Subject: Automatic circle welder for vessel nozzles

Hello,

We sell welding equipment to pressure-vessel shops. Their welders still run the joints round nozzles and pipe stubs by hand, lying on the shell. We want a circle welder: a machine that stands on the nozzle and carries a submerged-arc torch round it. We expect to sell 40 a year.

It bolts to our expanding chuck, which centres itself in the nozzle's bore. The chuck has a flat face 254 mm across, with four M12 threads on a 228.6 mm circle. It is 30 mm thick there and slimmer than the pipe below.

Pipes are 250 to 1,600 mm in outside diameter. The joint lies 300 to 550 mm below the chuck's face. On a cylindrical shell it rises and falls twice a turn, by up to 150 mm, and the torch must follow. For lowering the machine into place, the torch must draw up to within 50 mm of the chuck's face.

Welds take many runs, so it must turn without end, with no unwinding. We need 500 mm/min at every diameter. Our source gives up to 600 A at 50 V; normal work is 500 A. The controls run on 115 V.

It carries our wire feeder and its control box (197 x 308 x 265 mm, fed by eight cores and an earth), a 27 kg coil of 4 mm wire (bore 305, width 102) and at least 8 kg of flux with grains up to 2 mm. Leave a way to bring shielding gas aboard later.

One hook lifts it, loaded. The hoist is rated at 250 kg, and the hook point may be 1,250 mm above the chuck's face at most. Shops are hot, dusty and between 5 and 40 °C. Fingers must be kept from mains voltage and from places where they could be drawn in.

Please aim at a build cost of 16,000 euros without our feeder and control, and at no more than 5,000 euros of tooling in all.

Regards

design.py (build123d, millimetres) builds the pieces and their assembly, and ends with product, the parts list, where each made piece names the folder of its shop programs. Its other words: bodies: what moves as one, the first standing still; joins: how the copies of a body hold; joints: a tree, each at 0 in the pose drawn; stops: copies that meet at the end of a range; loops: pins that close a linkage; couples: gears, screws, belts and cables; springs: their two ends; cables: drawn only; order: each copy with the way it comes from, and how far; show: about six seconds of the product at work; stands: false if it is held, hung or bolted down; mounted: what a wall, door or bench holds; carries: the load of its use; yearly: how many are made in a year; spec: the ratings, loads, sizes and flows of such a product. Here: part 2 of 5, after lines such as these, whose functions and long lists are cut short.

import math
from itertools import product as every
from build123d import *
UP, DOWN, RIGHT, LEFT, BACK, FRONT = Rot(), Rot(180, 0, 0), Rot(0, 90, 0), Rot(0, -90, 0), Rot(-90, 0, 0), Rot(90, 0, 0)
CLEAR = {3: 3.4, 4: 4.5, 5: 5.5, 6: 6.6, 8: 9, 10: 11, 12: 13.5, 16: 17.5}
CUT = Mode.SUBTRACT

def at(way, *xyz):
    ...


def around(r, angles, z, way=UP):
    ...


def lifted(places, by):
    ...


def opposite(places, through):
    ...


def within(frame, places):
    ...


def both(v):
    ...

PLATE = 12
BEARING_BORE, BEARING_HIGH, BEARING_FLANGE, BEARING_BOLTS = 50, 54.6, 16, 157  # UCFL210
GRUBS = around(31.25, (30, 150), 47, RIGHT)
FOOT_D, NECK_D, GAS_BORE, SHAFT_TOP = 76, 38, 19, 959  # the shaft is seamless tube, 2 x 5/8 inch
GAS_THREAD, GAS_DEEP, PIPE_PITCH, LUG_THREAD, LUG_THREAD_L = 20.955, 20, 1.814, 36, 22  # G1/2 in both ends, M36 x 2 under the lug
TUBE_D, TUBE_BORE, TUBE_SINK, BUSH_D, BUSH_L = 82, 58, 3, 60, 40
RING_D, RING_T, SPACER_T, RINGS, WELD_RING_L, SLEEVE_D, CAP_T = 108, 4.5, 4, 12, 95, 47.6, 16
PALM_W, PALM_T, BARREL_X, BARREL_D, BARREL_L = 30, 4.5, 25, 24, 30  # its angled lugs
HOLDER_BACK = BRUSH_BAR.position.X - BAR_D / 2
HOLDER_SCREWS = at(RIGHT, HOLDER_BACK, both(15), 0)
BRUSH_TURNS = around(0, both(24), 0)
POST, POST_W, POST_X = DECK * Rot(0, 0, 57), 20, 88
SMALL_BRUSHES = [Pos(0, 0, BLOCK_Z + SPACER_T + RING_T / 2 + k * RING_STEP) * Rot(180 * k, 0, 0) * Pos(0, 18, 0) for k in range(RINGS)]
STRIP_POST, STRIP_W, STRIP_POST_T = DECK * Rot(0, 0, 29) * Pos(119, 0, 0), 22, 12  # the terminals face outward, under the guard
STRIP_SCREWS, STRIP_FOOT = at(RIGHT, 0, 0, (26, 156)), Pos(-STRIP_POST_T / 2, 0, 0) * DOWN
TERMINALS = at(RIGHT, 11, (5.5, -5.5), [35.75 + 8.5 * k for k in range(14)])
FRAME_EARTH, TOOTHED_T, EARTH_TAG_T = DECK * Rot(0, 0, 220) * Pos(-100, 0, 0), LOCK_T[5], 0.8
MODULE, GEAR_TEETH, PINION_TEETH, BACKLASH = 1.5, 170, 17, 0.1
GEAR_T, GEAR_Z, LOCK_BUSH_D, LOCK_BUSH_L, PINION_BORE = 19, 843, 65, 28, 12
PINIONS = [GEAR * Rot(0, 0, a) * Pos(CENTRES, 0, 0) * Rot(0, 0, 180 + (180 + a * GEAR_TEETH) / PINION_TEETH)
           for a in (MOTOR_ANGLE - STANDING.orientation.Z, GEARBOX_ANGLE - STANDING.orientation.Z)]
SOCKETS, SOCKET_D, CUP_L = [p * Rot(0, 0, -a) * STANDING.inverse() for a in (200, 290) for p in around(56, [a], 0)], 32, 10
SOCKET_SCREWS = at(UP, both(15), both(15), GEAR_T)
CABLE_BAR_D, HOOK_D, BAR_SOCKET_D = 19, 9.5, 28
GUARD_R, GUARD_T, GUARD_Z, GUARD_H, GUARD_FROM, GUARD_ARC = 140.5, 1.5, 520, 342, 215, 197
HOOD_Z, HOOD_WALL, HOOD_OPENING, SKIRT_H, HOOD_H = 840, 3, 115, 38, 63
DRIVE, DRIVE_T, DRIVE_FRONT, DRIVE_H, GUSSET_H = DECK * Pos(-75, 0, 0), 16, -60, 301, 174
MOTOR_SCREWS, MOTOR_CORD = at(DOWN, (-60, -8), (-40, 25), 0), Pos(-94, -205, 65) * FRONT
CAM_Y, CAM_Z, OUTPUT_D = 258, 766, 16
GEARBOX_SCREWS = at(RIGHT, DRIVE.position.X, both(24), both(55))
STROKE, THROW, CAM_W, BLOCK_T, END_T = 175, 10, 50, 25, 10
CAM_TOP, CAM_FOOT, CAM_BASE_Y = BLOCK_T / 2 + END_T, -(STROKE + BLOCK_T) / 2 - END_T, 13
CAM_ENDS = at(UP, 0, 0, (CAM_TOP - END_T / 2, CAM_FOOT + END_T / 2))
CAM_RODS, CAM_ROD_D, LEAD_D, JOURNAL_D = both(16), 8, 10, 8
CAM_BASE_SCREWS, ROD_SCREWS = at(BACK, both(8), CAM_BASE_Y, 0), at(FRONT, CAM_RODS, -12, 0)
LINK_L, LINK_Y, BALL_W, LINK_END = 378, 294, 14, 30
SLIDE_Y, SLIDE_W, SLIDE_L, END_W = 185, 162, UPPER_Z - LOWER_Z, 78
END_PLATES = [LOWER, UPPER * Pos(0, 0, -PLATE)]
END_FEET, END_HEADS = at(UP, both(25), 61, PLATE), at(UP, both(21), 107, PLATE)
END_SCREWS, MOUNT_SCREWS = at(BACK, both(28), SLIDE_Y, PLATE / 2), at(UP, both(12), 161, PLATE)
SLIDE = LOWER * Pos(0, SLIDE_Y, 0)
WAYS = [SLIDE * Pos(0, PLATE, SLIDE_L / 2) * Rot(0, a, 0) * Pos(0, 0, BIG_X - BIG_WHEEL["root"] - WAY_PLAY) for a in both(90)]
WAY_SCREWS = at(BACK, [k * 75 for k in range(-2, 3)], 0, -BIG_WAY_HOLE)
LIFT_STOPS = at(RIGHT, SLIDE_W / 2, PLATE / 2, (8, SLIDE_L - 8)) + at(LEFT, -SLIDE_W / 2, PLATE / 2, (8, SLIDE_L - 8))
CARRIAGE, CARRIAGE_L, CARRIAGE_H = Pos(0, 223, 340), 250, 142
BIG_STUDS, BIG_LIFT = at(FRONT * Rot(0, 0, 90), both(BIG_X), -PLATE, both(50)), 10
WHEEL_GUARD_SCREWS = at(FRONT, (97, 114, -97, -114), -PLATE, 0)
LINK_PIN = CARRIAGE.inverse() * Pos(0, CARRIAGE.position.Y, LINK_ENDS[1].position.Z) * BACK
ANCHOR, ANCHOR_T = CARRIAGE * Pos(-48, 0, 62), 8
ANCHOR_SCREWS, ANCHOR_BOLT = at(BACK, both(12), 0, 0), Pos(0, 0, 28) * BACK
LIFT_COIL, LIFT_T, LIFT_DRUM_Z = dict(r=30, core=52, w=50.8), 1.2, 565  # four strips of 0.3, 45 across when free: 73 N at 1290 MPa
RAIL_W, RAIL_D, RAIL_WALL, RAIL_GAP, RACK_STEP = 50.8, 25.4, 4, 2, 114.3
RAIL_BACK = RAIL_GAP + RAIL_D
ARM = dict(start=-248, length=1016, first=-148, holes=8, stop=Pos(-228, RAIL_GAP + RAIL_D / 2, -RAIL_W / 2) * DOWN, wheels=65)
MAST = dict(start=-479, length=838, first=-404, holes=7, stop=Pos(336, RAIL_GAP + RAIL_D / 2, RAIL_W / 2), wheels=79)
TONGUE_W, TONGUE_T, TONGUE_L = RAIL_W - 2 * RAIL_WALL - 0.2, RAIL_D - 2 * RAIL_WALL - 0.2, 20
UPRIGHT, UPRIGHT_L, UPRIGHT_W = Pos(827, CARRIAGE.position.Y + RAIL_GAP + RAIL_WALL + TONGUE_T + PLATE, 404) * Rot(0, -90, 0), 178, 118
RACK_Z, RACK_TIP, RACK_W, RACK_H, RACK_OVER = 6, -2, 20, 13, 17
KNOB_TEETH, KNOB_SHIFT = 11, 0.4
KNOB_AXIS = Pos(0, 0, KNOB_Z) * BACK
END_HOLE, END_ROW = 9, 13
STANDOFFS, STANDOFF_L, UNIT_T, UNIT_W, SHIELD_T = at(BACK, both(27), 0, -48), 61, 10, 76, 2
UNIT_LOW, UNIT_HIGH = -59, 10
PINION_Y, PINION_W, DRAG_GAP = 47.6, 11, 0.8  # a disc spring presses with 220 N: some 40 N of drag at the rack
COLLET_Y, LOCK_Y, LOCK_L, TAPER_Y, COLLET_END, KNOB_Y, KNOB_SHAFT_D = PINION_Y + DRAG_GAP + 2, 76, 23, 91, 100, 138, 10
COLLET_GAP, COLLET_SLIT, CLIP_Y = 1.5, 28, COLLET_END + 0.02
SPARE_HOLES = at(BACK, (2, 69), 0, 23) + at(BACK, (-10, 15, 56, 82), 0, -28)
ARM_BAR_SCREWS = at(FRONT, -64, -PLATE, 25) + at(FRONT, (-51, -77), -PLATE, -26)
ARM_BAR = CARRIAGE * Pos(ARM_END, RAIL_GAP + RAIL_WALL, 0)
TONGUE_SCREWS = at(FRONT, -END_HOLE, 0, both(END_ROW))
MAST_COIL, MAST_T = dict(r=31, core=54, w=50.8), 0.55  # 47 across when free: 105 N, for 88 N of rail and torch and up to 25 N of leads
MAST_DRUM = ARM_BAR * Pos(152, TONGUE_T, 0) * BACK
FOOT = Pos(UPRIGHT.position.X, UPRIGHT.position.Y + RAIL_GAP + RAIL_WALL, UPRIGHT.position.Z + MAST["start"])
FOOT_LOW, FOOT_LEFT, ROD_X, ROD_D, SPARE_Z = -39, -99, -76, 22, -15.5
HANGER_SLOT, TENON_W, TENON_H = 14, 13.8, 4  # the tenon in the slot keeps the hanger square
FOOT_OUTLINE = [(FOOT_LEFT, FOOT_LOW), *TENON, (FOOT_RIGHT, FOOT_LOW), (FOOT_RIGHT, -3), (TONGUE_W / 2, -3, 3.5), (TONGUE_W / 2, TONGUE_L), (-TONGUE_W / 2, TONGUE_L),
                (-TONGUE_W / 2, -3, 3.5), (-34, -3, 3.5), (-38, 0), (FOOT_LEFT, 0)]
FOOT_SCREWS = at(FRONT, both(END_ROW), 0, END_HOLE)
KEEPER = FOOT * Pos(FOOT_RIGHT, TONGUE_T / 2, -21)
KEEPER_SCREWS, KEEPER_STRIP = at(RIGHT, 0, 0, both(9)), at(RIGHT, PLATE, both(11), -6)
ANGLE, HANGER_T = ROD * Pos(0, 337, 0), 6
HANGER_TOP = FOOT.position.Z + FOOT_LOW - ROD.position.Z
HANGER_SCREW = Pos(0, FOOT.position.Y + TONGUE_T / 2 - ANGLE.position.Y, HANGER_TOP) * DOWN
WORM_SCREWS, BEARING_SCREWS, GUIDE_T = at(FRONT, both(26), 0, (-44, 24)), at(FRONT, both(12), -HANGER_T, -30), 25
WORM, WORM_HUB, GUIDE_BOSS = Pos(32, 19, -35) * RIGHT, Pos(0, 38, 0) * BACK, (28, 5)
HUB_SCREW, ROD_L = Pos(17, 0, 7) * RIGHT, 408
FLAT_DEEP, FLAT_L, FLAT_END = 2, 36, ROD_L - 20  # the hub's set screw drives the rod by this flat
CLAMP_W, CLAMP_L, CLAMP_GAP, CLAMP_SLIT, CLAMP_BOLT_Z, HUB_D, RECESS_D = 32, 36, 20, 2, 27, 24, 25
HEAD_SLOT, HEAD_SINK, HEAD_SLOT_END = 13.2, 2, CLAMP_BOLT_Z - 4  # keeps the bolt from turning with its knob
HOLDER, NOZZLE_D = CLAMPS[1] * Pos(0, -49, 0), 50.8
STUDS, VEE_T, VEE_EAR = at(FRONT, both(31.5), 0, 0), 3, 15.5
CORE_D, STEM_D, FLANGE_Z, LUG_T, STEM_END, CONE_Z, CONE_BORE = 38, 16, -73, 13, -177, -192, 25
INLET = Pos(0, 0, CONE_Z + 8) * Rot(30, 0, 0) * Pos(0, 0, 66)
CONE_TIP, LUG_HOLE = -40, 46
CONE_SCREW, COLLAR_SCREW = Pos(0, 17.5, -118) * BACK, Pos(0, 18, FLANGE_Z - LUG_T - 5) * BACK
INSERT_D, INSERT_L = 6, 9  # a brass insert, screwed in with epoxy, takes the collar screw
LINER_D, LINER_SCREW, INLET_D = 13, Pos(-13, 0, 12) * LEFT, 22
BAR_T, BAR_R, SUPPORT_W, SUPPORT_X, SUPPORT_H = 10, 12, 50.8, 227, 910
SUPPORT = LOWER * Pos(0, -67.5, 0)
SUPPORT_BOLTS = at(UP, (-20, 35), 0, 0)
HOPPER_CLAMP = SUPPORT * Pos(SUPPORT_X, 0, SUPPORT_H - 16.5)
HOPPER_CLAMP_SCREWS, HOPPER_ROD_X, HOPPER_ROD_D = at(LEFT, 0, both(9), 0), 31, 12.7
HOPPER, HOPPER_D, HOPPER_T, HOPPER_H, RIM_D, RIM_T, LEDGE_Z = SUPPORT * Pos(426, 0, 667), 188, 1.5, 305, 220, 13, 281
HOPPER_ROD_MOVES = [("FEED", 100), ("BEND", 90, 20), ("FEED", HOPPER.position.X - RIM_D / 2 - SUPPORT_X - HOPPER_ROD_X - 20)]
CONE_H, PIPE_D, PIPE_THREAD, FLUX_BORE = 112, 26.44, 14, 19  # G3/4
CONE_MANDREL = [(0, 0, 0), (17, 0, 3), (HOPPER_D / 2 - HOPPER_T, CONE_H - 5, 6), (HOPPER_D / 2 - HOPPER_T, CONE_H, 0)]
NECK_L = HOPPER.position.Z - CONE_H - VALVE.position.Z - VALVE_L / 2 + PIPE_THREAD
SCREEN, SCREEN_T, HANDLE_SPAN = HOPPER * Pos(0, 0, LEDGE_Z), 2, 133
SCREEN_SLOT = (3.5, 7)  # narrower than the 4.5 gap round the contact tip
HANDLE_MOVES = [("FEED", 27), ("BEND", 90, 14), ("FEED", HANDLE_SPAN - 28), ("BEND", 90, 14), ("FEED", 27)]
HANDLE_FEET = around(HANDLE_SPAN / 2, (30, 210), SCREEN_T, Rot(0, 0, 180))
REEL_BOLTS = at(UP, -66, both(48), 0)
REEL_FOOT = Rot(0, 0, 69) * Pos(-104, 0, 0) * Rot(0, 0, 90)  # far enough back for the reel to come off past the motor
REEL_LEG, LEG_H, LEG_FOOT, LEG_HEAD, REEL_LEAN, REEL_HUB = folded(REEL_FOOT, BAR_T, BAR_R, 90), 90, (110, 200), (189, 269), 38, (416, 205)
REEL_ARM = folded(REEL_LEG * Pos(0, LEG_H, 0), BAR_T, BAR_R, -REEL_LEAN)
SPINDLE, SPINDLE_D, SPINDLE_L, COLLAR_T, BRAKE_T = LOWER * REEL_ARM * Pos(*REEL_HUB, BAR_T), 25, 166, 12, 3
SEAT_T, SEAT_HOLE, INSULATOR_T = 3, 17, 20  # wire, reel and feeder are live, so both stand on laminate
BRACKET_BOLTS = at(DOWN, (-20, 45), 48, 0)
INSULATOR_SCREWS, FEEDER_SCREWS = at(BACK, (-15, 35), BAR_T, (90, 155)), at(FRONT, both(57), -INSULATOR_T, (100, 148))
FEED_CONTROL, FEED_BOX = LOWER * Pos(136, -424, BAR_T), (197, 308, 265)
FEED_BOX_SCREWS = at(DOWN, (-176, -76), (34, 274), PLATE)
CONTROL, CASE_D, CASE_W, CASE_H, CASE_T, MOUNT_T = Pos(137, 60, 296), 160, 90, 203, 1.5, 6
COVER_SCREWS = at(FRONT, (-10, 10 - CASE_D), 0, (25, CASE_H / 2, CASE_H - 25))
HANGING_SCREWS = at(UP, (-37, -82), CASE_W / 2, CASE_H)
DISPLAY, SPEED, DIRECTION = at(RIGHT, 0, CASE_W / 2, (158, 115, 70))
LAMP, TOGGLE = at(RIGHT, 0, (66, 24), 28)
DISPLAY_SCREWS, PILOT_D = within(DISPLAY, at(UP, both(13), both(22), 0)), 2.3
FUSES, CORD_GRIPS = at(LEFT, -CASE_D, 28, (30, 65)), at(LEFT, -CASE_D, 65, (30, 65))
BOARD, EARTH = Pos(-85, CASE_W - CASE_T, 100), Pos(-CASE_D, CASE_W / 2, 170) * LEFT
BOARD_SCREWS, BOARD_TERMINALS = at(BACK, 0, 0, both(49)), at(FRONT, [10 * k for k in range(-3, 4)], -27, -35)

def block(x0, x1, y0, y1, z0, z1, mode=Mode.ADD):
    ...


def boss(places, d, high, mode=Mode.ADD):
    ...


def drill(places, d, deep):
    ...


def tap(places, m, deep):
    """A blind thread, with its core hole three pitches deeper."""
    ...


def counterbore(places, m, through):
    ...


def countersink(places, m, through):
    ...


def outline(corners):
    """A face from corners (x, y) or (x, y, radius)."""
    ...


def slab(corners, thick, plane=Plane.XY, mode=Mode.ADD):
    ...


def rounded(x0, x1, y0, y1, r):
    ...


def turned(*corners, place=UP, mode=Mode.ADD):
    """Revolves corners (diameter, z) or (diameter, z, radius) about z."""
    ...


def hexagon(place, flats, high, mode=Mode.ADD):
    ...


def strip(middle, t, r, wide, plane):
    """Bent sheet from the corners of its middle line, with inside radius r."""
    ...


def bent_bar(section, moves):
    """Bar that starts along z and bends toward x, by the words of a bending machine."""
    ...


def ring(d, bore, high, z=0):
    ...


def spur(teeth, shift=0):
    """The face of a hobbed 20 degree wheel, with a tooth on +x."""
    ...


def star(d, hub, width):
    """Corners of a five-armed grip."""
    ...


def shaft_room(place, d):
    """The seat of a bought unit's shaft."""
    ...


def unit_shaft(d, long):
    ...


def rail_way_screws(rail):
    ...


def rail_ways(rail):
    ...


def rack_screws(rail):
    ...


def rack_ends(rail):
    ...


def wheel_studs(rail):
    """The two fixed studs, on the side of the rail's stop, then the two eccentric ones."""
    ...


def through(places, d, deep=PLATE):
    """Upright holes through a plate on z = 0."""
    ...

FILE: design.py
def make_cam_end_plate():
    with BuildPart() as part:
        block(*both(CAM_W / 2), -12, CAM_BASE_Y, *both(END_T / 2))
        drill(at(UP, (0, *CAM_RODS), 0, END_T / 2), CAM_ROD_D + 0.1, END_T)
        tap(CAM_BASE_SCREWS, 5, 11)
        drill(ROD_SCREWS, 4, 9)
    return part.part

def make_cam_base():
    with BuildPart() as part:
        block(*both(CAM_W / 2), CAM_BASE_Y, CAM_BASE_Y + PLATE, CAM_FOOT - 3, CAM_TOP + 3)
        counterbore([e * p for e in CAM_ENDS for p in lifted(CAM_BASE_SCREWS, PLATE)], 5, PLATE)
        drill(at(BACK, 0, CAM_BASE_Y + PLATE, 0), 10, PLATE)
    return part.part


def make_cam_rod():
    with BuildPart() as part:
        boss([Pos(0, 0, CAM_FOOT)], CAM_ROD_D, CAM_TOP - CAM_FOOT)
    return part.part


def make_lead_screw():
    low, high = CAM_FOOT + END_T + 0.2, CAM_TOP - END_T - 0.2
    with BuildPart() as part:
        turned((0, CAM_FOOT - 10), (JOURNAL_D, CAM_FOOT - 10), (JOURNAL_D, low), (LEAD_D, low + 1), (LEAD_D, high - 1), (JOURNAL_D, high),
               (JOURNAL_D, CAM_TOP + 19), (0, CAM_TOP + 19))
    return part.part


def make_cam_collar():
    with BuildPart() as part:
        add(ring(18, JOURNAL_D + 0.1, 8))
        drill(at(RIGHT, 9, 0, 4), 4, 6)
    return part.part


def scale_ticks():
    """One tick for 5 mm of stroke, read against the block's upper face: (place, length)."""
    return [(BLOCK_T / 2 - k * 2.5, 7 if k % 5 == 0 else 4) for k in range(STROKE // 5 + 1)]


def make_cam_scale():
    with BuildPart() as part:
        block(BLOCK_T / 2 - STROKE / 2 - 5, BLOCK_T / 2 + 5, 0, 10, 0, 1)
        extrude([Pos(0, 0, 0.7) * outline(rounded(x - 0.1, x + 0.1, 1, 1 + long, 0)) for x, long in scale_ticks()], 0.3, dir=(0, 0, 1), mode=CUT)
    return part.part


def make_link_tube():  # the lower thread is left-handed, so that turning the tube sets the length
    with BuildPart() as part:
        add(ring(16, 8, LINK_L - 2 * LINK_END, LINK_END - LINK_L))
        tap([Pos(0, 0, -LINK_END), Pos(0, 0, LINK_END - LINK_L) * DOWN], 10, 28)
    return part.part


def make_link_spacer():
    long = LINK_Y - BALL_W / 2 - CARRIAGE.position.Y
    with BuildPart() as part:
        turned((10.2, 0), (20, 0), (20, long - 5), (13, long - 1.5), (13, long), (10.2, long))
    return part.part


# Slide bar, carriages and rails
def make_slide_end_plate():
    with BuildPart() as part:
        block(*both(END_W / 2), 20, SLIDE_Y, 0, PLATE)
        through([UP], TUBE_D + 1)
        through([Pos(0, BEARING_BOLTS / 2, 0)], 36)
        through(END_FEET + END_HEADS, 8)
        through(MOUNT_SCREWS, 6)
        tap(END_SCREWS, 6, 15)
    return part.part


def make_slide_bar():
    here = SLIDE.inverse()
    with BuildPart() as part:
        block(*both(SLIDE_W / 2), 0, PLATE, 0, SLIDE_L)
        drill([here * e * p for e in END_PLATES for p in lifted(END_SCREWS, PLATE)], CLEAR[6], PLATE)
        drill([here * w * p for w in WAYS for p in WAY_SCREWS], 6, PLATE)
        tap(LIFT_STOPS, 6, 12)
    return part.part


def carriage_plate(long, high, rail):
    slab(rounded(*both(long / 2), *both(high / 2), 4), PLATE, Plane.XZ)
    drill(wheel_studs(rail), 6, PLATE)
    counterbore(opposite(STANDOFFS, PLATE), 6, PLATE)


def make_carriage_plate():
    with BuildPart() as part:
        carriage_plate(CARRIAGE_L, CARRIAGE_H, ARM)
        drill(BIG_STUDS + [LINK_PIN], 10, PLATE)
        drill(within(CARRIAGE.inverse() * ANCHOR, ANCHOR_SCREWS), 5, PLATE)
        drill(WHEEL_GUARD_SCREWS, 5, PLATE)
    return part.part


def make_upright_carriage():
    with BuildPart() as part:
        carriage_plate(UPRIGHT_L, UPRIGHT_W, MAST)
        drill(SPARE_HOLES, CLEAR[5], PLATE)
        drill(ARM_BAR_SCREWS, 6, PLATE)
    return part.part


def make_wheel_guard():
    """A tray round two wheels; its back wall reaches behind the slide bar, and its ends clear the lift stops."""
    inner, outer, back, front, high = 88.5, 134, -43, -9, 87
    with BuildPart() as part:
        block(inner, outer, back, front, *both(high))
        block(70, inner, back, back + HOOD_WALL, *both(high))
        block(inner, outer - HOOD_WALL, back + HOOD_WALL, -PLATE, *both(high - HOOD_WALL), CUT)
        block(inner, CARRIAGE_L / 2 + 0.5, -PLATE, front, *both(CARRIAGE_H / 2 + 0.5), CUT)  # room for the carriage plate
        block(89, 122, back + HOOD_WALL, -PLATE, *both(8))  # stands on the plate between the wheels
        seats = lifted(WHEEL_GUARD_SCREWS[:2], -PLATE - back)
        drill(seats, CLEAR[5], -PLATE - back)
        drill(seats, 10, -2 * PLATE - back)
    return part.part


def make_spring_anchor():
    with BuildPart() as part:
        slab(rounded(-20, 20, -8, 40, 3), ANCHOR_T, Plane.XZ.offset(-ANCHOR_T))
        drill(lifted(ANCHOR_SCREWS, ANCHOR_T), CLEAR[5], ANCHOR_T)
        drill(lifted([ANCHOR_BOLT], ANCHOR_T), 6, ANCHOR_T)
    return part.part


def make_lift_drum():
    core, flange = LIFT_COIL["core"], 2 * LIFT_COIL["r"]
    with BuildPart() as part:
        turned((12.2, 0.2), (core, 0.2), (core, 53), (flange, 53), (flange, 59.8), (12.2, 59.8))
    return part.part


def make_mast_drum():
    with BuildPart() as part:
        turned((12.2, 0.2), (MAST_COIL["core"], 0.2), (MAST_COIL["core"], 53), (70, 53), (70, 59.8), (12.2, 59.8))
    return part.part

def box_rail(rail):
    start, end = rail["start"], rail["start"] + rail["length"]
    block(start, end, RAIL_GAP, RAIL_BACK, *both(RAIL_W / 2))
    block(start, end, RAIL_GAP + RAIL_WALL, RAIL_BACK - RAIL_WALL, *both(RAIL_W / 2 - RAIL_WALL), CUT)
    drill(at(FRONT, (start + END_HOLE, end - END_HOLE), RAIL_GAP, (0, *both(END_ROW))), CLEAR[5], RAIL_D)
    drill(lifted(rack_screws(rail), RAIL_D), 10.5, RAIL_WALL)  # the rack's screws pass through these
    drill(lifted(rack_screws(rail), RAIL_WALL), CLEAR[5], RAIL_WALL)
    drill([w * p for w in rail_ways(rail) for p in rail_way_screws(rail)], 4, RAIL_WALL)
    drill([rail["stop"]], CLEAR[8], RAIL_WALL)


def make_arm_rail():
    with BuildPart() as part:
        box_rail(ARM)
    return part.part


def make_mast_rail():
    with BuildPart() as part:
        box_rail(MAST)
        drill(at(DOWN, (MAST["first"], MAST["first"] + RACK_STEP), RAIL_GAP + 10, -RAIL_W / 2), 6.6, RAIL_WALL)
    return part.part


def rack_gaps(rail):
    """The middles of the tooth gaps; one lies under the pinion."""
    step, (start, end) = math.pi * MODULE, rack_ends(rail)
    return [k * step for k in range(math.ceil(start / step + 0.5), math.floor(end / step - 0.5) + 1)]


def rack(rail):
    slope, middle, (start, end) = math.tan(math.radians(20)), (math.pi * MODULE / 2 + BACKLASH) / 2, rack_ends(rail)
    mouth, floor, deep = middle + MODULE * slope, middle - 1.25 * MODULE * slope, RACK_TIP + 2.25 * MODULE
    teeth = [p for x in rack_gaps(rail) for p in ((x - mouth, RACK_TIP), (x - floor, deep), (x + floor, deep), (x + mouth, RACK_TIP))]
    with BuildPart() as part:
        slab([(start, RACK_TIP), *teeth, (end, RACK_TIP), (end, RACK_TIP + RACK_H), (start, RACK_TIP + RACK_H)], RACK_W, Plane.XZ.offset(-RAIL_BACK - RACK_W))
        tap(rack_screws(rail), 5, 11)
    return part.part


def make_arm_rack():
    return rack(ARM)


def make_mast_rack():
    return rack(MAST)


def make_standoff():
    with BuildPart() as part:
        boss([UP], 22, STANDOFF_L)
        tap([Pos(0, 0, STANDOFF_L), DOWN], 6, 17)
    return part.part

def make_pinion_plate():
    with BuildPart() as part:
        slab(rounded(*both(UNIT_W / 2), UNIT_LOW, UNIT_HIGH, 3), UNIT_T, Plane.XZ.offset(-STANDOFF_L - UNIT_T))
        drill(lifted(STANDOFFS, STANDOFF_L + UNIT_T), CLEAR[6], UNIT_T)
        drill(lifted([KNOB_AXIS], STANDOFF_L + UNIT_T), 20, UNIT_T)
    return part.part


def make_pinion_shield():
    side, back = UNIT_W / 2 + 1.5 * SHIELD_T, STANDOFF_L + UNIT_T + SHIELD_T / 2
    with BuildPart() as part:
        strip([(-side, back - 23), (-side, back), (side, back), (side, back - 23)], SHIELD_T, SHIELD_T, UNIT_HIGH - UNIT_LOW, Plane.XY.offset(UNIT_LOW))
        fillet(part.edges().filter_by(Axis.X).group_by(Axis.Y)[0], 5)
        drill(lifted(STANDOFFS, back + SHIELD_T / 2), CLEAR[6], SHIELD_T)
        drill(lifted([KNOB_AXIS], back + SHIELD_T / 2), 22, SHIELD_T)
    return part.part


def make_pinion_shaft():
    d, groove = KNOB_SHAFT_D - 0.04, (CLIP_Y - 0.05, CLIP_Y + 1)
    with BuildPart() as part:
        extrude(Pos(0, 0, PINION_Y - PINION_W) * spur(KNOB_TEETH, KNOB_SHIFT), PINION_W, dir=(0, 0, 1))
        turned((0, PINION_Y), (d, PINION_Y), (d, groove[0]), (8, groove[0]), (8, groove[1]), (d, groove[1]), (d, KNOB_Y + 20), (0, KNOB_Y + 20))
    return part.part


def make_collet():
    with BuildPart() as part:
        turned((KNOB_SHAFT_D, COLLET_Y), (20, COLLET_Y), (20, TAPER_Y - 6.5), (16, TAPER_Y - 4.5), (16, TAPER_Y + 1), (14, COLLET_END), (KNOB_SHAFT_D, COLLET_END))
        with Locations(*around(0, (0, 90), COLLET_END)):
            Box(20, COLLET_GAP, 2 * COLLET_SLIT, mode=CUT)
    return part.part


def make_lock_knob():
    end = LOCK_Y + LOCK_L
    with BuildPart() as part:
        boss([Pos(0, 0, LOCK_Y)], 28, LOCK_L)
        slab(star(54, 30, 10), 10, Plane.XY.offset(end - 10))
        turned((0, LOCK_Y), (20, LOCK_Y), (20, TAPER_Y - 4), (18.5, TAPER_Y - 4), (18.5, TAPER_Y), (16.25, TAPER_Y), (14.25, end), (0, end), mode=CUT)  # 7 degrees: shuts the collet
    return part.part


def make_arm_bar():
    with BuildPart() as part:
        slab([(-TONGUE_L, -TONGUE_W / 2, 0), (171, -TONGUE_W / 2, 6), (171, TONGUE_W / 2, 6), (-TONGUE_L, TONGUE_W / 2, 0)], TONGUE_T, Plane.XZ.offset(-TONGUE_T))
        drill(TONGUE_SCREWS, 5, TONGUE_T)
        drill(within(ARM_BAR.inverse() * UPRIGHT, lifted(ARM_BAR_SCREWS, TONGUE_T)), CLEAR[6], TONGUE_T)
        drill([ARM_BAR.inverse() * MAST_DRUM], 10, TONGUE_T)
    return part.part


# Torch holder and nozzle
def make_attachment_block():
    with BuildPart() as part:
        slab(FOOT_OUTLINE, TONGUE_T, Plane.XZ.offset(-TONGUE_T))
        drill(FOOT_SCREWS, 5, TONGUE_T)
        drill(at(FRONT, ROD_X, 0, SPARE_Z), ROD_D + 0.1, TONGUE_T)  # a spare clamp for the torch rod
        block(FOOT_LEFT, ROD_X, 0, TONGUE_T, SPARE_Z - CLAMP_SLIT / 2, SPARE_Z + CLAMP_SLIT / 2, CUT)
        drill(at(UP, FOOT_LEFT + 6, TONGUE_T / 2, 0), 5, -SPARE_Z)
        drill(at(DOWN, FOOT_LEFT + 6, TONGUE_T / 2, FOOT_LOW), CLEAR[5], SPARE_Z - FOOT_LOW)
        drill(at(DOWN, ROD_X, TONGUE_T / 2, FOOT_LOW - TENON_H), 10, 15 + TENON_H)
        tap(within(FOOT.inverse() * KEEPER, KEEPER_SCREWS), 5, 12)
    return part.part


def make_strip_keeper():
    with BuildPart() as part:
        slab(rounded(-19, 19, -19, 18, 3), PLATE, Plane.YZ)
        counterbore(lifted(KEEPER_SCREWS, PLATE), 5, PLATE)
        drill(KEEPER_STRIP, 5, PLATE)
    return part.part


def make_hanger_angle():
    half = HANGER_T / 2
    with BuildPart() as part:
        strip([(-81, HANGER_TOP - half), (-half, HANGER_TOP - half), (-half, -53)], HANGER_T, 8, 72, Plane.YZ.offset(-36))
        y = HANGER_SCREW.position.Y
        slab(rounded(*both(HANGER_SLOT / 2), y - 11, y + 33, 2), HANGER_T, Plane.XY.offset(HANGER_TOP - HANGER_T), CUT)
        drill(at(BACK, 0, 0, 0), ROD_D + 1, HANGER_T)
        drill(lifted(WORM_SCREWS, HANGER_T), CLEAR[5], HANGER_T)
        drill(BEARING_SCREWS, 5, HANGER_T)
    return part.part


def make_rod_guide():
    front = -HANGER_T - GUIDE_T
    with BuildPart() as part:
        block(-19, 19, front, -HANGER_T, -40, 28)
        boss(at(FRONT, 0, front, 0), *GUIDE_BOSS)
        drill(at(BACK, 0, -HANGER_T, 0), ROD_D + 0.1, GUIDE_T + GUIDE_BOSS[1])
        drill(lifted(BEARING_SCREWS, GUIDE_T), CLEAR[5], GUIDE_T)
    return part.part


def make_torch_rod():
    with BuildPart() as part:
        boss(at(BACK, 0, -CLAMP_L / 2, 0), ROD_D, ROD_L)
        block(ROD_D / 2 - FLAT_DEEP, ROD_D / 2, FLAT_END - FLAT_L, FLAT_END, *both(ROD_D / 2), CUT)
    return part.part


def make_knuckle_clamp():
    half, side, top = CLAMP_W / 2, CLAMP_L / 2, CLAMP_BOLT_Z + CLAMP_L / 2
    with BuildPart() as part:
        block(-half, half, -side, side, -half, CLAMP_BOLT_Z)
        boss(at(RIGHT, -half, 0, CLAMP_BOLT_Z), CLAMP_L, CLAMP_W)
        with BuildSketch(Plane.YZ):
            SlotArc(Edge.make_circle((HUB_D + RECESS_D) / 2, Plane((0, CLAMP_BOLT_Z, 0)), 0, 180), RECESS_D)
        extrude(amount=CLAMP_GAP / 2, both=True, mode=CUT)
        boss(at(BACK, 0, -side, 0), ROD_D + 0.05, CLAMP_L, CUT)
        block(*both(CLAMP_SLIT / 2), -side, side, 0, top, CUT)
        drill(at(RIGHT, half, 0, CLAMP_BOLT_Z), 8.2, CLAMP_W)
        block(-half, HEAD_SINK - half, *both(HEAD_SLOT / 2), HEAD_SLOT_END, top, CUT)
        drill(at(LEFT, -half, 0, HEAD_SLOT_END), HEAD_SLOT, HEAD_SINK)
    return part.part


def make_torch_stub():
    with BuildPart() as part:
        boss(at(BACK, 0, PLATE, 0), ROD_D, CLAMP_L / 2 - HOLDER.position.Y - PLATE)
        tap(at(FRONT, 0, PLATE, 0), 8, 20)
    return part.part


def make_torch_plate():
    with BuildPart() as part:
        block(-38, 38, 0, PLATE, -19, 19)
        drill(STUDS, 6, PLATE)
        countersink([FRONT], 8, PLATE)
    return part.part


def make_vee_strap():
    apex = (NOZZLE_D + VEE_T) / math.sqrt(2)
    with BuildPart() as part:
        strip([(-42, -VEE_EAR), (VEE_EAR - apex, -VEE_EAR), (0, -apex), (apex - VEE_EAR, -VEE_EAR), (42, -VEE_EAR)], VEE_T, VEE_T, 38, Plane.XY.offset(-19))
        fillet([e for e in part.edges().filter_by(Axis.Y) if abs(e.center().X) > 41], 5)
        drill(lifted(STUDS, VEE_EAR + VEE_T / 2), CLEAR[6], VEE_T)
    return part.part


def make_nozzle_body():
    with BuildPart() as part:
        turned((8.5, -8), (CORE_D, -8), (CORE_D, -56), (48, -56), (48, FLANGE_Z), (STEM_D, FLANGE_Z), (STEM_D, STEM_END), (8.5, STEM_END))
        tap(at(UP, 0, 0, -8), 16, 18)
        drill(at(DOWN, 0, 0, STEM_END), 10, 13)
    return part.part


def make_nozzle_insulator():
    with BuildPart() as part:
        turned((16.5, 0), (NOZZLE_D, 0), (NOZZLE_D, -6), (NOZZLE_D - 4, -6), (NOZZLE_D - 4, -10), (NOZZLE_D, -10), (NOZZLE_D, -55.8),
               (CORE_D + 0.1, -55.8), (CORE_D + 0.1, -8), (16.5, -8))
    return part.part


def make_liner_adaptor():
    with BuildPart() as part:
        turned((LINER_D, 19), (26, 19), (26, 0), (16, 0), (16, -23), (14, -24), (6.5, -24), (6.5, 4), (LINER_D, 4))  # takes the 1/2 inch liner
        drill([LINER_SCREW], 6, 8)
    return part.part


def make_nozzle_lug():
    with BuildPart() as part:
        block(-14, 62, -12.5, 12.5, 0, LUG_T)
        through([UP], STEM_D + 0.1, LUG_T)
        through([Pos(LUG_HOLE, 0, 0)], CLEAR[12], LUG_T)
    return part.part


def make_cone_insulator():
    top = FLANGE_Z - LUG_T
    with BuildPart() as part:
        turned((STEM_D + 0.1, top), (36, top), (36, top - 10), (CONE_BORE - 0.1, top - 10), (CONE_BORE - 0.1, top - 50), (STEM_D + 0.1, top - 50))
        drill([COLLAR_SCREW], INSERT_D, 12)
    return part.part


def make_cone_blank():
    with BuildPart() as part:
        boss([Pos(0, 0, CONE_Z)], 35, 110)
        boss([INLET * DOWN], 28, 66)
        split(bisect_by=Plane(INLET), keep=Keep.BOTTOM)
        fillet(part.edges().filter_by(GeomType.BSPLINE), 1)  # where the inlet meets the barrel
    return part.part


def make_cone_body():
    with BuildPart() as part:
        add(make_cone_blank())
        boss([Pos(0, 0, CONE_Z)], CONE_BORE, 110, CUT)
        boss([Pos(0, 0, CONE_Z)], 27, 10, CUT)
        drill([INLET], INLET_D, 66)
        drill([CONE_SCREW], 5, 7)
    return part.part


def make_flux_tube():  # barbed for the 3/4 inch hose
    d = INLET_D - 0.1
    with BuildPart() as part:
        turned((16, -18), (d, -18), (d, 12), (20, 12), (20, 27), (d, 27), (18.5, 38), (16, 38))
    return part.part


def make_flux_cone():
    with BuildPart() as part:
        turned((21, 8), (25, 8), (27, 7), (27, -17), (24.5, -18), (24.5, -22), (19, CONE_TIP), (15, CONE_TIP), (21, -20))
    return part.part


def make_cone_nut():
    with BuildPart() as part:
        hexagon(Pos(0, 0, -16), 32, 16)
        drill([UP], 27, 16)
    return part.part


# Flux hopper
def make_hopper_support():
    with BuildPart() as part:
        strip([(-40, BAR_T / 2), (SUPPORT_X - BAR_T / 2, BAR_T / 2), (SUPPORT_X - BAR_T / 2, SUPPORT_H)], BAR_T, BAR_R, SUPPORT_W, Plane.XZ.offset(-SUPPORT_W / 2))
        through(SUPPORT_BOLTS, CLEAR[10], BAR_T)
        drill(within(SUPPORT.inverse() * HOPPER_CLAMP, lifted(HOPPER_CLAMP_SCREWS, BAR_T)), CLEAR[6], BAR_T)
    return part.part


def make_hopper_clamp():
    with BuildPart() as part:
        block(0, 50, -16, 16, -12.5, 12.5)
        drill(at(UP, HOPPER_ROD_X, 0, 12.5), HOPPER_ROD_D + 0.3, 25)
        drill(at(FRONT, HOPPER_ROD_X, -16, 0), 8, 12)
        tap(HOPPER_CLAMP_SCREWS, 6, 17)
    return part.part


def make_hopper_rod():
    return bent_bar(Circle(HOPPER_ROD_D / 2), HOPPER_ROD_MOVES)


def make_hopper_shell():
    return ring(HOPPER_D, HOPPER_D - 2 * HOPPER_T, HOPPER_H - RIM_T)


def make_hopper_rim():
    spigot, under = HOPPER_D - 2 * HOPPER_T - 0.6, HOPPER_H - RIM_T
    with BuildPart() as part:
        turned((168, LEDGE_Z - 3), (spigot, LEDGE_Z - 3), (spigot, under), (RIM_D, under), (RIM_D, HOPPER_H - 2), (RIM_D - 4, HOPPER_H), (184, HOPPER_H),
               (180, HOPPER_H - 2), (180, LEDGE_Z), (168, LEDGE_Z))
    return part.part


def make_hopper_cone():
    _, (r0, z0, a), (r1, z1, b), (_, top, _) = CONE_MANDREL
    out = HOPPER_T * math.tan(math.atan2(z1 - z0, r1 - r0) / 2), HOPPER_T * math.tan(math.atan2(r1 - r0, z1 - z0) / 2)
    with BuildPart() as part:
        turned((PIPE_D + 0.2, 0), (2 * r0, z0, a), (2 * r1, z1, b), (2 * r1, top), (HOPPER_D, top), (HOPPER_D, z1 - out[1], b + HOPPER_T),
               (2 * (r0 + out[0]), -HOPPER_T, a + HOPPER_T), (PIPE_D + 0.2, -HOPPER_T))
    return part.part


def make_hopper_neck():
    with BuildPart() as part:
        turned((FLUX_BORE, 0), (PIPE_D, 0), (PIPE_D, 1.2 - NECK_L), (PIPE_D - 2.4, -NECK_L), (FLUX_BORE, -NECK_L))
    return part.part


def make_hose_barb():
    with BuildPart() as part:
        turned((16, PIPE_THREAD), (PIPE_D - 2.4, PIPE_THREAD), (PIPE_D, PIPE_THREAD - 1.2), (PIPE_D, -19), (22, -22), (22, -35), (20, -35), (20, -50), (22, -50), (18.5, -61), (16, -61))
    return part.part


def make_screen():
    feet = [p.position for p in HANDLE_FEET]
    spots = [Vector(13.5 * i, 10 * j, SCREEN_T) for i, j in every(range(-6, 7), range(-8, 9))]
    with BuildPart() as part:
        boss([UP], 179, SCREEN_T)
        with Locations([s for s in spots if s.length < 77 and all((s - f).length > 12 for f in feet)]):
            Box(*SCREEN_SLOT, 2 * SCREEN_T, mode=CUT)
    return part.part


def make_screen_handle():
    return bent_bar(Circle(HOOK_D / 2), HANDLE_MOVES)


# Reel support, feeder mounts and rotation control
def make_reel_support():
    (a, b), (c, d), hub = LEG_FOOT, LEG_HEAD, Vector(REEL_HUB)
    side = (hub - Vector((c + d) / 2, 0)).normalized().rotate(Axis.Z, 90) * 30
    edge = [tuple((REEL_FOOT * Pos(x, 0, 0)).position)[:2] for x in LEG_FOOT]
    with BuildPart() as part:
        slab([*edge, (-150, 66, 8), (-48, 66, 8), (-48, -72, 8), (-110, -64, 8)], BAR_T)
        slab([(a, 0), (b, 0), (b, 25, 20), (d, LEG_H - 8), (d, LEG_H), (c, LEG_H), (c, LEG_H - 8), (a, 12, 20)], BAR_T, Plane(REEL_LEG))
        slab([(c, 0), (d, 0), tuple(hub - side)[:2], tuple(hub + side)[:2]], BAR_T, Plane(REEL_ARM))
        boss([REEL_ARM * Pos(hub)], 95, BAR_T)
        for place, ends, pivot, way, angle in ((REEL_FOOT, LEG_FOOT, BAR_T + BAR_R, 1, 90), (REEL_LEG * Pos(0, LEG_H, 0), LEG_HEAD, -BAR_R, -1, REEL_LEAN)):
            revolve(place * (Plane.XZ * outline(rounded(*ends, 0, BAR_T, 0))), Axis((0, 0, pivot), (way, 0, 0)).located(place), angle)
        boss([REEL_ARM * Pos(hub)], SEAT_HOLE, BAR_T, CUT)
        through(REEL_BOLTS, CLEAR[12], BAR_T)
        through([Pos(-BEARING_BOLTS / 2, 0, 0)], 38, BAR_T)
    return part.part

def make_reel_spindle():
    with BuildPart() as part:
        turned((0, SEAT_T), (60, SEAT_T), (60, COLLAR_T), (SPINDLE_D, COLLAR_T), (SPINDLE_D, SPINDLE_L), (0, SPINDLE_L))
        tap([Pos(0, 0, SEAT_T) * DOWN, Pos(0, 0, SPINDLE_L)], 12, 35)
    return part.part


def make_spindle_seat():
    with BuildPart() as part:
        turned((12.5, SEAT_T), (60, SEAT_T), (60, 0), (SEAT_HOLE - 0.3, 0), (SEAT_HOLE - 0.3, 0.5 - BAR_T), (12.5, 0.5 - BAR_T))
    return part.part


def make_insulating_washer():
    return ring(32, 12.5, SEAT_T, -BAR_T - SEAT_T)


def make_brake_washer():
    return ring(60, SPINDLE_D + 0.5, BRAKE_T, COLLAR_T)


def make_feeder_bracket():
    with BuildPart() as part:
        strip([(BAR_T / 2, 172), (BAR_T / 2, -BAR_T / 2), (64, -BAR_T / 2)], BAR_T, BAR_R, 125, Plane.YZ.offset(-50))
        drill(lifted(BRACKET_BOLTS, BAR_T), CLEAR[10], BAR_T)
        countersink(INSULATOR_SCREWS, 6, BAR_T)
    return part.part


def make_insulating_plate():
    with BuildPart() as part:
        slab(rounded(-70, 70, 75, 170, 2), INSULATOR_T, Plane.XZ)
        drill(lifted(INSULATOR_SCREWS, -BAR_T) + FEEDER_SCREWS, 6, INSULATOR_T)
    return part.part


def make_feeder_control_plate():
    here = FEED_CONTROL.inverse()
    tip = (here * SUPPORT).position
    deep, wide, _ = FEED_BOX
    with BuildPart() as part:
        slab([(-deep - 2, -2, 2), (-53, -2, 2), (-53, wide, 2), (tip.X + 55, wide, 8), (tip.X + 55, tip.Y + 23, 5), (tip.X - 40, tip.Y + 23, 5),
              (tip.X - 40, wide, 8), (-deep - 2, wide, 2)], PLATE)
        through(within(here * SUPPORT, SUPPORT_BOLTS), CLEAR[10])
        through(FEED_BOX_SCREWS, CLEAR[6])
    return part.part


def make_control_mounting_plate():
    with BuildPart() as part:
        slab(rounded(-35, 113, 62, 172, 3), MOUNT_T)
        through(MOUNT_SCREWS + [Pos(87, 147, 0)], CLEAR[6], MOUNT_T)
        through(within(CONTROL, HANGING_SCREWS), CLEAR[5], MOUNT_T)
    return part.part

def make_control_case():
    half = CASE_T / 2
    front, back, lip, side = -half, half - CASE_D, CASE_T + half, CASE_W - half
    with BuildPart() as part:
        strip([(-17, lip), (front, lip), (front, side), (back, side), (back, lip), (17 - CASE_D, lip)], CASE_T, CASE_T, CASE_H - 6, Plane.XY.offset(3))
        drill(COVER_SCREWS + DISPLAY_SCREWS, PILOT_D, 2 * CASE_T)
        slab(rounded(-10.5, 10.5, -19.5, 19.5, 0), CASE_T, Plane(DISPLAY).offset(-CASE_T), CUT)
        drill([SPEED, DIRECTION], 10.3, CASE_T)
        drill([LAMP, TOGGLE, *FUSES], 12.3, CASE_T)
        drill(CORD_GRIPS, 15, CASE_T)
        drill(within(BOARD, lifted(BOARD_SCREWS, CASE_T)), CLEAR[4], CASE_T)
        drill([EARTH], CLEAR[5], CASE_T)
    return part.part


def make_control_cover():
    half = CASE_T / 2
    with BuildPart() as part:
        strip([(CASE_W, half), (half, half), (half, CASE_H - half), (CASE_W, CASE_H - half)], CASE_T, CASE_T, CASE_D - 2, Plane.YZ.offset(1 - CASE_D))
        drill(COVER_SCREWS, CLEAR[3], CASE_T)
        drill(HANGING_SCREWS + at(FRONT, -126, 0, 46) + at(FRONT, -100, 0, 34), CLEAR[5], CASE_T)
    return part.part


# Standard parts
FLATS = {4: 7, 5: 8, 6: 10, 8: 13, 10: 16, 12: 18, 16: 24, 20: 30}
KEY = {3: 2.5, 4: 3, 5: 4, 6: 5, 8: 6, 10: 8, 12: 10, 16: 14}


def make_standard(name):
    """A screw, nut or washer by its standard and size."""
    kind, size = name.split()
    m, long = (*(int(float(v)) for v in size[1:].split("x")), 0)[:2]
    with BuildPart() as part:
        if kind in ("ISO4032", "ISO4035"):
            high = m / 2 if kind == "ISO4035" else {4: 3.2, 5: 4.7, 6: 5.2, 8: 6.8, 10: 8.4, 12: 10.8, 16: 14.8}[m]
            hexagon(UP, FLATS[m], high)
            boss([UP], m, high, CUT)
        elif kind in ("ISO7089", "NYLON"):
            add(ring(2 * m if m < 16 else 30, *{5: (5.3, 1), 6: (6.4, 1.6), 8: (8.4, 1.6), 10: (10.5, 2), 12: (13, 2.5), 16: (17, 3)}[m]))
        else:
            boss([DOWN], m, long)
        if kind == "ISO4017":
            hexagon(UP, FLATS[m], {6: 4, 8: 5.3, 10: 6.4, 12: 7.5, 16: 10}[m])
        elif kind == "ISO4762":
            boss([UP], {3: 5.5, 4: 7, 5: 8.5, 6: 10, 8: 13, 10: 16}[m], m)
            hexagon(Pos(0, 0, m / 2), KEY[m], m, CUT)
        elif kind == "ISO7380":
            turned((0, 0), (1.9 * m - (m > 5) * 0.9, 0), (1.9 * m - (m > 5) * 0.9, 0.15 * m), (1.1 * m, 0.55 * m), (0, 0.55 * m))
            hexagon(Pos(0, 0, 0.2 * m), KEY[m - 1] if m > 3 else 2, m, CUT)
        elif kind == "ISO10642":
            turned((0, 0), (2.24 * m, 0), (m, -0.62 * m), (0, -0.62 * m))
            hexagon(Pos(0, 0, -0.4 * m), {6: 4, 8: 5}[m], m, CUT)
        elif kind == "ISO4026":
            hexagon(Pos(0, 0, -0.4 * m), m / 2, m, CUT)
    return part.part


def make_wings(m, long=0):
    """A DIN 315 wing nut, or with a shank a DIN 316 wing screw."""
    with BuildPart() as part:
        turned((0, 0), (2 * m, 0), (1.6 * m, 1.3 * m), (0, 1.3 * m))
        for s in both(1):
            slab([(s * 0.6 * m, 0.45 * m), (s * 1.6 * m, 0.8 * m), (s * 2.5 * m, 1.9 * m, 0.5 * m), (s * 2.3 * m, 2.6 * m, 0.5 * m), (s * 1.4 * m, 2.6 * m, 0.4 * m), (s * 0.6 * m, 1.3 * m)],
                 0.4 * m, Plane.XZ.offset(-0.2 * m))
        boss([DOWN], m, long) if long else boss([UP], m, 3 * m, CUT)
    return part.part


def make_shoulder_screw(long):
    with BuildPart() as part:
        turned((0, -16), (10, -16), (10, -3), (7.9, -3), (7.9, 0), (12, 0), (12, long), (18, long), (18, long + 8), (0, long + 8))
        hexagon(Pos(0, 0, long + 3), 6, 5, CUT)
    return part.part


def make_tapping_screw(long):
    with BuildPart() as part:
        turned((0, -long), (0.6, -long), (2.9, 2.3 - long), (2.9, 0), (5.5, 0), (5.5, 1.4), (3.6, 2.4), (0, 2.4))
        with Locations(*around(0, (0, 90), 2.4)):
            Box(3, 0.6, 3, mode=CUT)
    return part.part


def make_thumb_screw():
    with BuildPart() as part:
        turned((0, -10), (5, -10), (5, 0), (14, 0), (14, 4), (0, 4))
    return part.part


def make_rivet():
    grip = HOOD_WALL + GUARD_T
    with BuildPart() as part:
        turned((1.7, 1.2), (4, 1.2), (6.5, 0), (3.2, 0), (3.2, -grip), (4.6, -grip), (4.6, -grip - 2), (1.7, -grip - 2))
    return part.part


def make_square_nut():
    """DIN 557 M8; its corners can't turn inside the rail."""
    with BuildPart() as part:
        block(*both(6.5), *both(6.5), 0, 6.5)
        through([UP], 8)
    return part.part


def make_e_clip():
    with BuildPart() as part:
        add(ring(16, 8, 1))
        block(0, 8, -3.4, 3.4, 0, 1, CUT)
    return part.part


def make_drag_spring():
    """DIN 2093 C 20, drawn unloaded."""
    with BuildPart() as part:
        turned((20, 0), (20, 0.5), (10.2, 1.15), (10.2, 0.65))
    return part.part


def make_earth_tag():
    with BuildPart() as part:
        boss([UP], 9.5, EARTH_TAG_T)
        block(0, 10, -2, 2, 0, EARTH_TAG_T)
        boss(at(RIGHT, 8, 0, 2.2), 4.4, 10)
        through([UP], 5.3, EARTH_TAG_T)
    return part.part


def make_pipe_plug():
    with BuildPart() as part:
        boss([DOWN], GAS_THREAD, 12)
        hexagon(DOWN, 10, 6, CUT)
    return part.part


def make_o_ring():
    with BuildPart() as part:
        Torus(24, 1.5)
    return part.part


# Bought units
def make_bearing_housing():
    with BuildPart() as part:
        with BuildSketch():
            Circle(57.5)
            with Locations(*around(BEARING_BOLTS / 2, (0, 180), 0)):
                Circle(20)
            make_hull()
        extrude(amount=BEARING_FLANGE)
        turned((0, BEARING_FLANGE), (111, BEARING_FLANGE), (106, 40), (0, 40))
        turned((0, 0), (99, 0), (99, 5.6), (80, 5.6), (80, 11), (62.6, 11), (62.6, 17.95), (70.1, 17.95), (70.1, 26.05), (62.6, 26.05), (62.6, 33), (80, 33), (80, 40), (0, 40), mode=CUT)
        through(around(BEARING_BOLTS / 2, (0, 180), 0), 19, BEARING_FLANGE)
    return part.part


def make_bearing_ring():
    with BuildPart() as part:
        turned((BEARING_BORE, 3), (61, 3), (62.5, 4), (62.5, 18), (70, 18), (70, 26), (62.5, 26), (62.5, BEARING_HIGH), (BEARING_BORE, BEARING_HIGH))
        drill(GRUBS, 10, 8)
    return part.part


def make_keyless_bush():
    """Six screws, tightened from above, draw two slit, tapered sleeves together: one shuts on the shaft, the other spreads in the gear."""
    screws = around((LOCK_BUSH_D + NECK_D) / 4, range(30, 360, 60), LOCK_BUSH_L)
    with BuildPart() as part:
        add(ring(LOCK_BUSH_D, NECK_D, LOCK_BUSH_L))
        with Locations(*around(0, (0, 60, 120), 6)):
            Box(2 * LOCK_BUSH_D, 1.5, LOCK_BUSH_L, align=(Align.CENTER, Align.CENTER, Align.MIN), mode=CUT)
        for screw in screws:
            turned((10, 0), (11, 0), (11, -6), (10, -6), place=screw, mode=CUT)
            hexagon(screw * DOWN, 5, 3, CUT)
    return part.part


def make_gas_fitting():
    with BuildPart() as part:
        turned((7, -12), (GAS_THREAD, -12), (GAS_THREAD, 0), (13, 0), (13, 12), (15.9, 12), (15.9, 23), (7, 23))  # 5/8-18 gas nipple
        hexagon(UP, 22, 8)
        through([UP], 7)
    return part.part


def contacts(pins):
    """The solder cups behind a socket; the first is the earth."""
    return at(DOWN, 0, 0, -CUP_L)[:pins % 2] + around(SOCKET_D / 4, range(0, 360, 360 // (pins - pins % 2)), -CUP_L, DOWN)


def make_socket(pins):
    top = GEAR_T + 16
    with BuildPart() as part:
        slab(rounded(-19, 19, -19, 19, 4), 4, Plane.XY.offset(-4))
        boss([UP], SOCKET_D, top)
        drill([Pos(0, 0, top)], SOCKET_D - 3, 12)
        boss(opposite(contacts(pins), 0), 2, CUP_L + top - 3)
        drill(lifted(SOCKET_SCREWS, -GEAR_T), 3, 4)
    return part.part


def make_brush_holder():
    with BuildPart() as part:
        slab([(38, -53), (78, -53), (HOLDER_BACK, -30), (HOLDER_BACK, 30), (78, 53), (38, 53)], 28, Plane.XY.offset(-14))
        boss([Pos(0, 0, -14)], RING_D + 6, 28, CUT)
        for turn in BRUSH_TURNS:
            slab(rounded(40, 82, -19.1, 19.1, 0), 19.2, Plane(turn).offset(-9.6), CUT)
        drill(HOLDER_SCREWS, 6, 12)
    return part.part


def make_welding_brush():
    with BuildPart() as part:
        block(45, 82, -19, 19, -9.5, 9.5)
        boss([Pos(0, 0, -10)], RING_D, 20, CUT)
    return part.part


def make_control_brush():
    back = POST_X - POST_W / 2
    with BuildPart() as part:
        turned((0, back - 19), (9.09, back - 19), (9.09, back), (9.6, back), (9.6, back + 6), (0, back + 6), place=RIGHT)
        block(48, back - 19, -1.6, 1.6, -1.6, 1.6)
        boss([Pos(0, -SMALL_BRUSHES[0].position.Y, -2)], RING_D, 4, CUT)
    return part.part


def make_cable_lug():
    with BuildPart() as part:
        slab(rounded(-12, BARREL_X, *both(PALM_W / 2), 6), PALM_T)
        boss([Pos(BARREL_X, 0, 0)], BARREL_D, BARREL_L)
        through([UP], 10.5, PALM_T)
    return part.part


def make_grommet(hole, bore, panel):
    with BuildPart() as part:
        turned((bore, -2), (hole + 4, -2), (hole + 4, 0), (hole, 0), (hole, panel), (hole + 4, panel), (hole + 4, panel + 2), (bore, panel + 2))
    return part.part


def make_terminal_strip():
    low, high = (p.position.Z for p in STRIP_SCREWS)
    with BuildPart() as part:
        block(0, 8, *both(STRIP_W / 2), low - 6, high + 6)
        boss(lifted(TERMINALS, -3), 6, 3)
        drill(lifted(STRIP_SCREWS, 8), CLEAR[4], 8)
    return part.part


def make_gearmotor():
    axis = Pos(-40, -75, 42) * FRONT
    with BuildPart() as part:
        slab([(-82, 0), (30, 0), (30, 95, 8), (-82, 95, 50)], 120, Plane.XZ.offset(-45))
        slab(rounded(-37, 24, -48, 48, 9), 6, Plane.XY.offset(94))  # output flange
        drill(at(UP, -29, both(40), 100), CLEAR[6], 6)
        boss([Pos(0, 0, 95)], 36, 10)
        boss([MOTOR_CORD * DOWN], 16, 14)
        turned((0, 0), (100, 0), (100, 4), (108, 4), (108, 115), (110, 115), (110, 158, 7), (0, 158), place=axis)
        slab([(-60, -228, 16), (-20, -228, 16), (-20, -190), (-60, -190)], 14, Plane.XY.offset(85))
        boss([Pos(-40, -208, 99)], 34, 2)  # brush cap
        shaft_room(Pos(0, 0, 105), PINION_BORE)
        drill(MOTOR_SCREWS, 6, 15)
    return part.part


def make_keyed_shaft(long):
    with BuildPart() as part:
        unit_shaft(PINION_BORE, long)
        block(0, 7.5, -2, 2, long - 30, long - 2)
    return part.part


def make_gearbox():
    wall, worm = DRIVE.position.X, PINIONS[1].position.X
    with BuildPart() as part:
        slab(rounded(wall + 5, 40, -46, 46, 6), 60, Plane.XZ.offset(-30))
        block(wall, wall + 5, -36, 36, -63, 63)
        boss(at(BACK, 0, 30, 0), 48, 16)
        boss(at(UP, worm, 0, 46), 32, 6)
        shaft_room(Pos(0, 46, 0) * BACK, OUTPUT_D)
        shaft_room(Pos(worm, 0, 52), PINION_BORE)
        drill(lifted(GEARBOX_SCREWS, 5), CLEAR[6], 5)
    return part.part


def make_plain_shaft(d, long):
    with BuildPart() as part:
        unit_shaft(d, long)
    return part.part


def make_fluted_knob(d, high, hub, hub_high, bore, deep):
    with BuildPart() as part:
        boss([UP], hub, hub_high)
        turned((0, hub_high), (d, hub_high), (d, high, 2), (0, high))
        boss(around(0.62 * d, range(0, 360, 40), hub_high), 0.33 * d, high, CUT)
        if bore:
            boss([UP], bore, deep, CUT)
        if hub < d:
            drill(at(RIGHT, hub / 2, 0, hub_high / 2), 4, hub / 2)
    return part.part


def make_star_knob(d, high, bore, deep):
    with BuildPart() as part:
        turned((0, 0), (27, 0), (30, 1.5), (30, high), (0, high))
        slab(star(d, 32, 10), 10, Plane.XY.offset(high - 10))
        boss([UP], bore, deep, CUT)
        if deep < high:
            drill(at(RIGHT, 15, 0, 8), 5, 15)
    return part.part


def make_rod_end():
    with BuildPart() as part:
        boss(at(BACK, 0, -5.25, 0), 28, 10.5)
        turned((0, -12), (11.4, -12), (10, -19), (10, -48), (0, -48))
        Sphere(9.55, mode=CUT)
    return part.part


def make_rod_end_ball():
    with BuildPart() as part:
        Sphere(9.52)
        Box(20, BALL_W, 20, mode=Mode.INTERSECT)
        boss(at(BACK, 0, -BALL_W / 2, 0), 10, BALL_W, CUT)
    return part.part


def make_vee_wheel(d, root, w, bore):
    flank = d / 2 - root
    with BuildPart() as part:
        turned((bore + 0.02, -w / 2), (d - 2, -w / 2), (d, 1 - w / 2), (d, -flank), (2 * root, 0), (d, flank), (d, w / 2 - 1), (d - 2, w / 2), (bore + 0.02, w / 2))
    return part.part


def make_wheel_stud(m, lift, w, bore, throw=0):
    """With a throw, the hexagon bush turns about its bolt and moves the wheel."""
    seat, top, axle = lift - w / 2 - 0.01, lift + w / 2 + 0.01, Pos(throw, 0, 0)
    with BuildPart() as part:
        boss([DOWN], m, 11)
        hexagon(axle, 19, seat) if throw else boss([UP], 20, seat)
        turned((0, seat), (bore, seat), (bore, top), (bore + 7, top), (bore + 7, top + 3.5), (bore + 5, top + 4.5), (0, top + 4.5), place=axle)
        hexagon(Pos(0, 0, top + 1), KEY[m], 3.5, CUT)
    return part.part
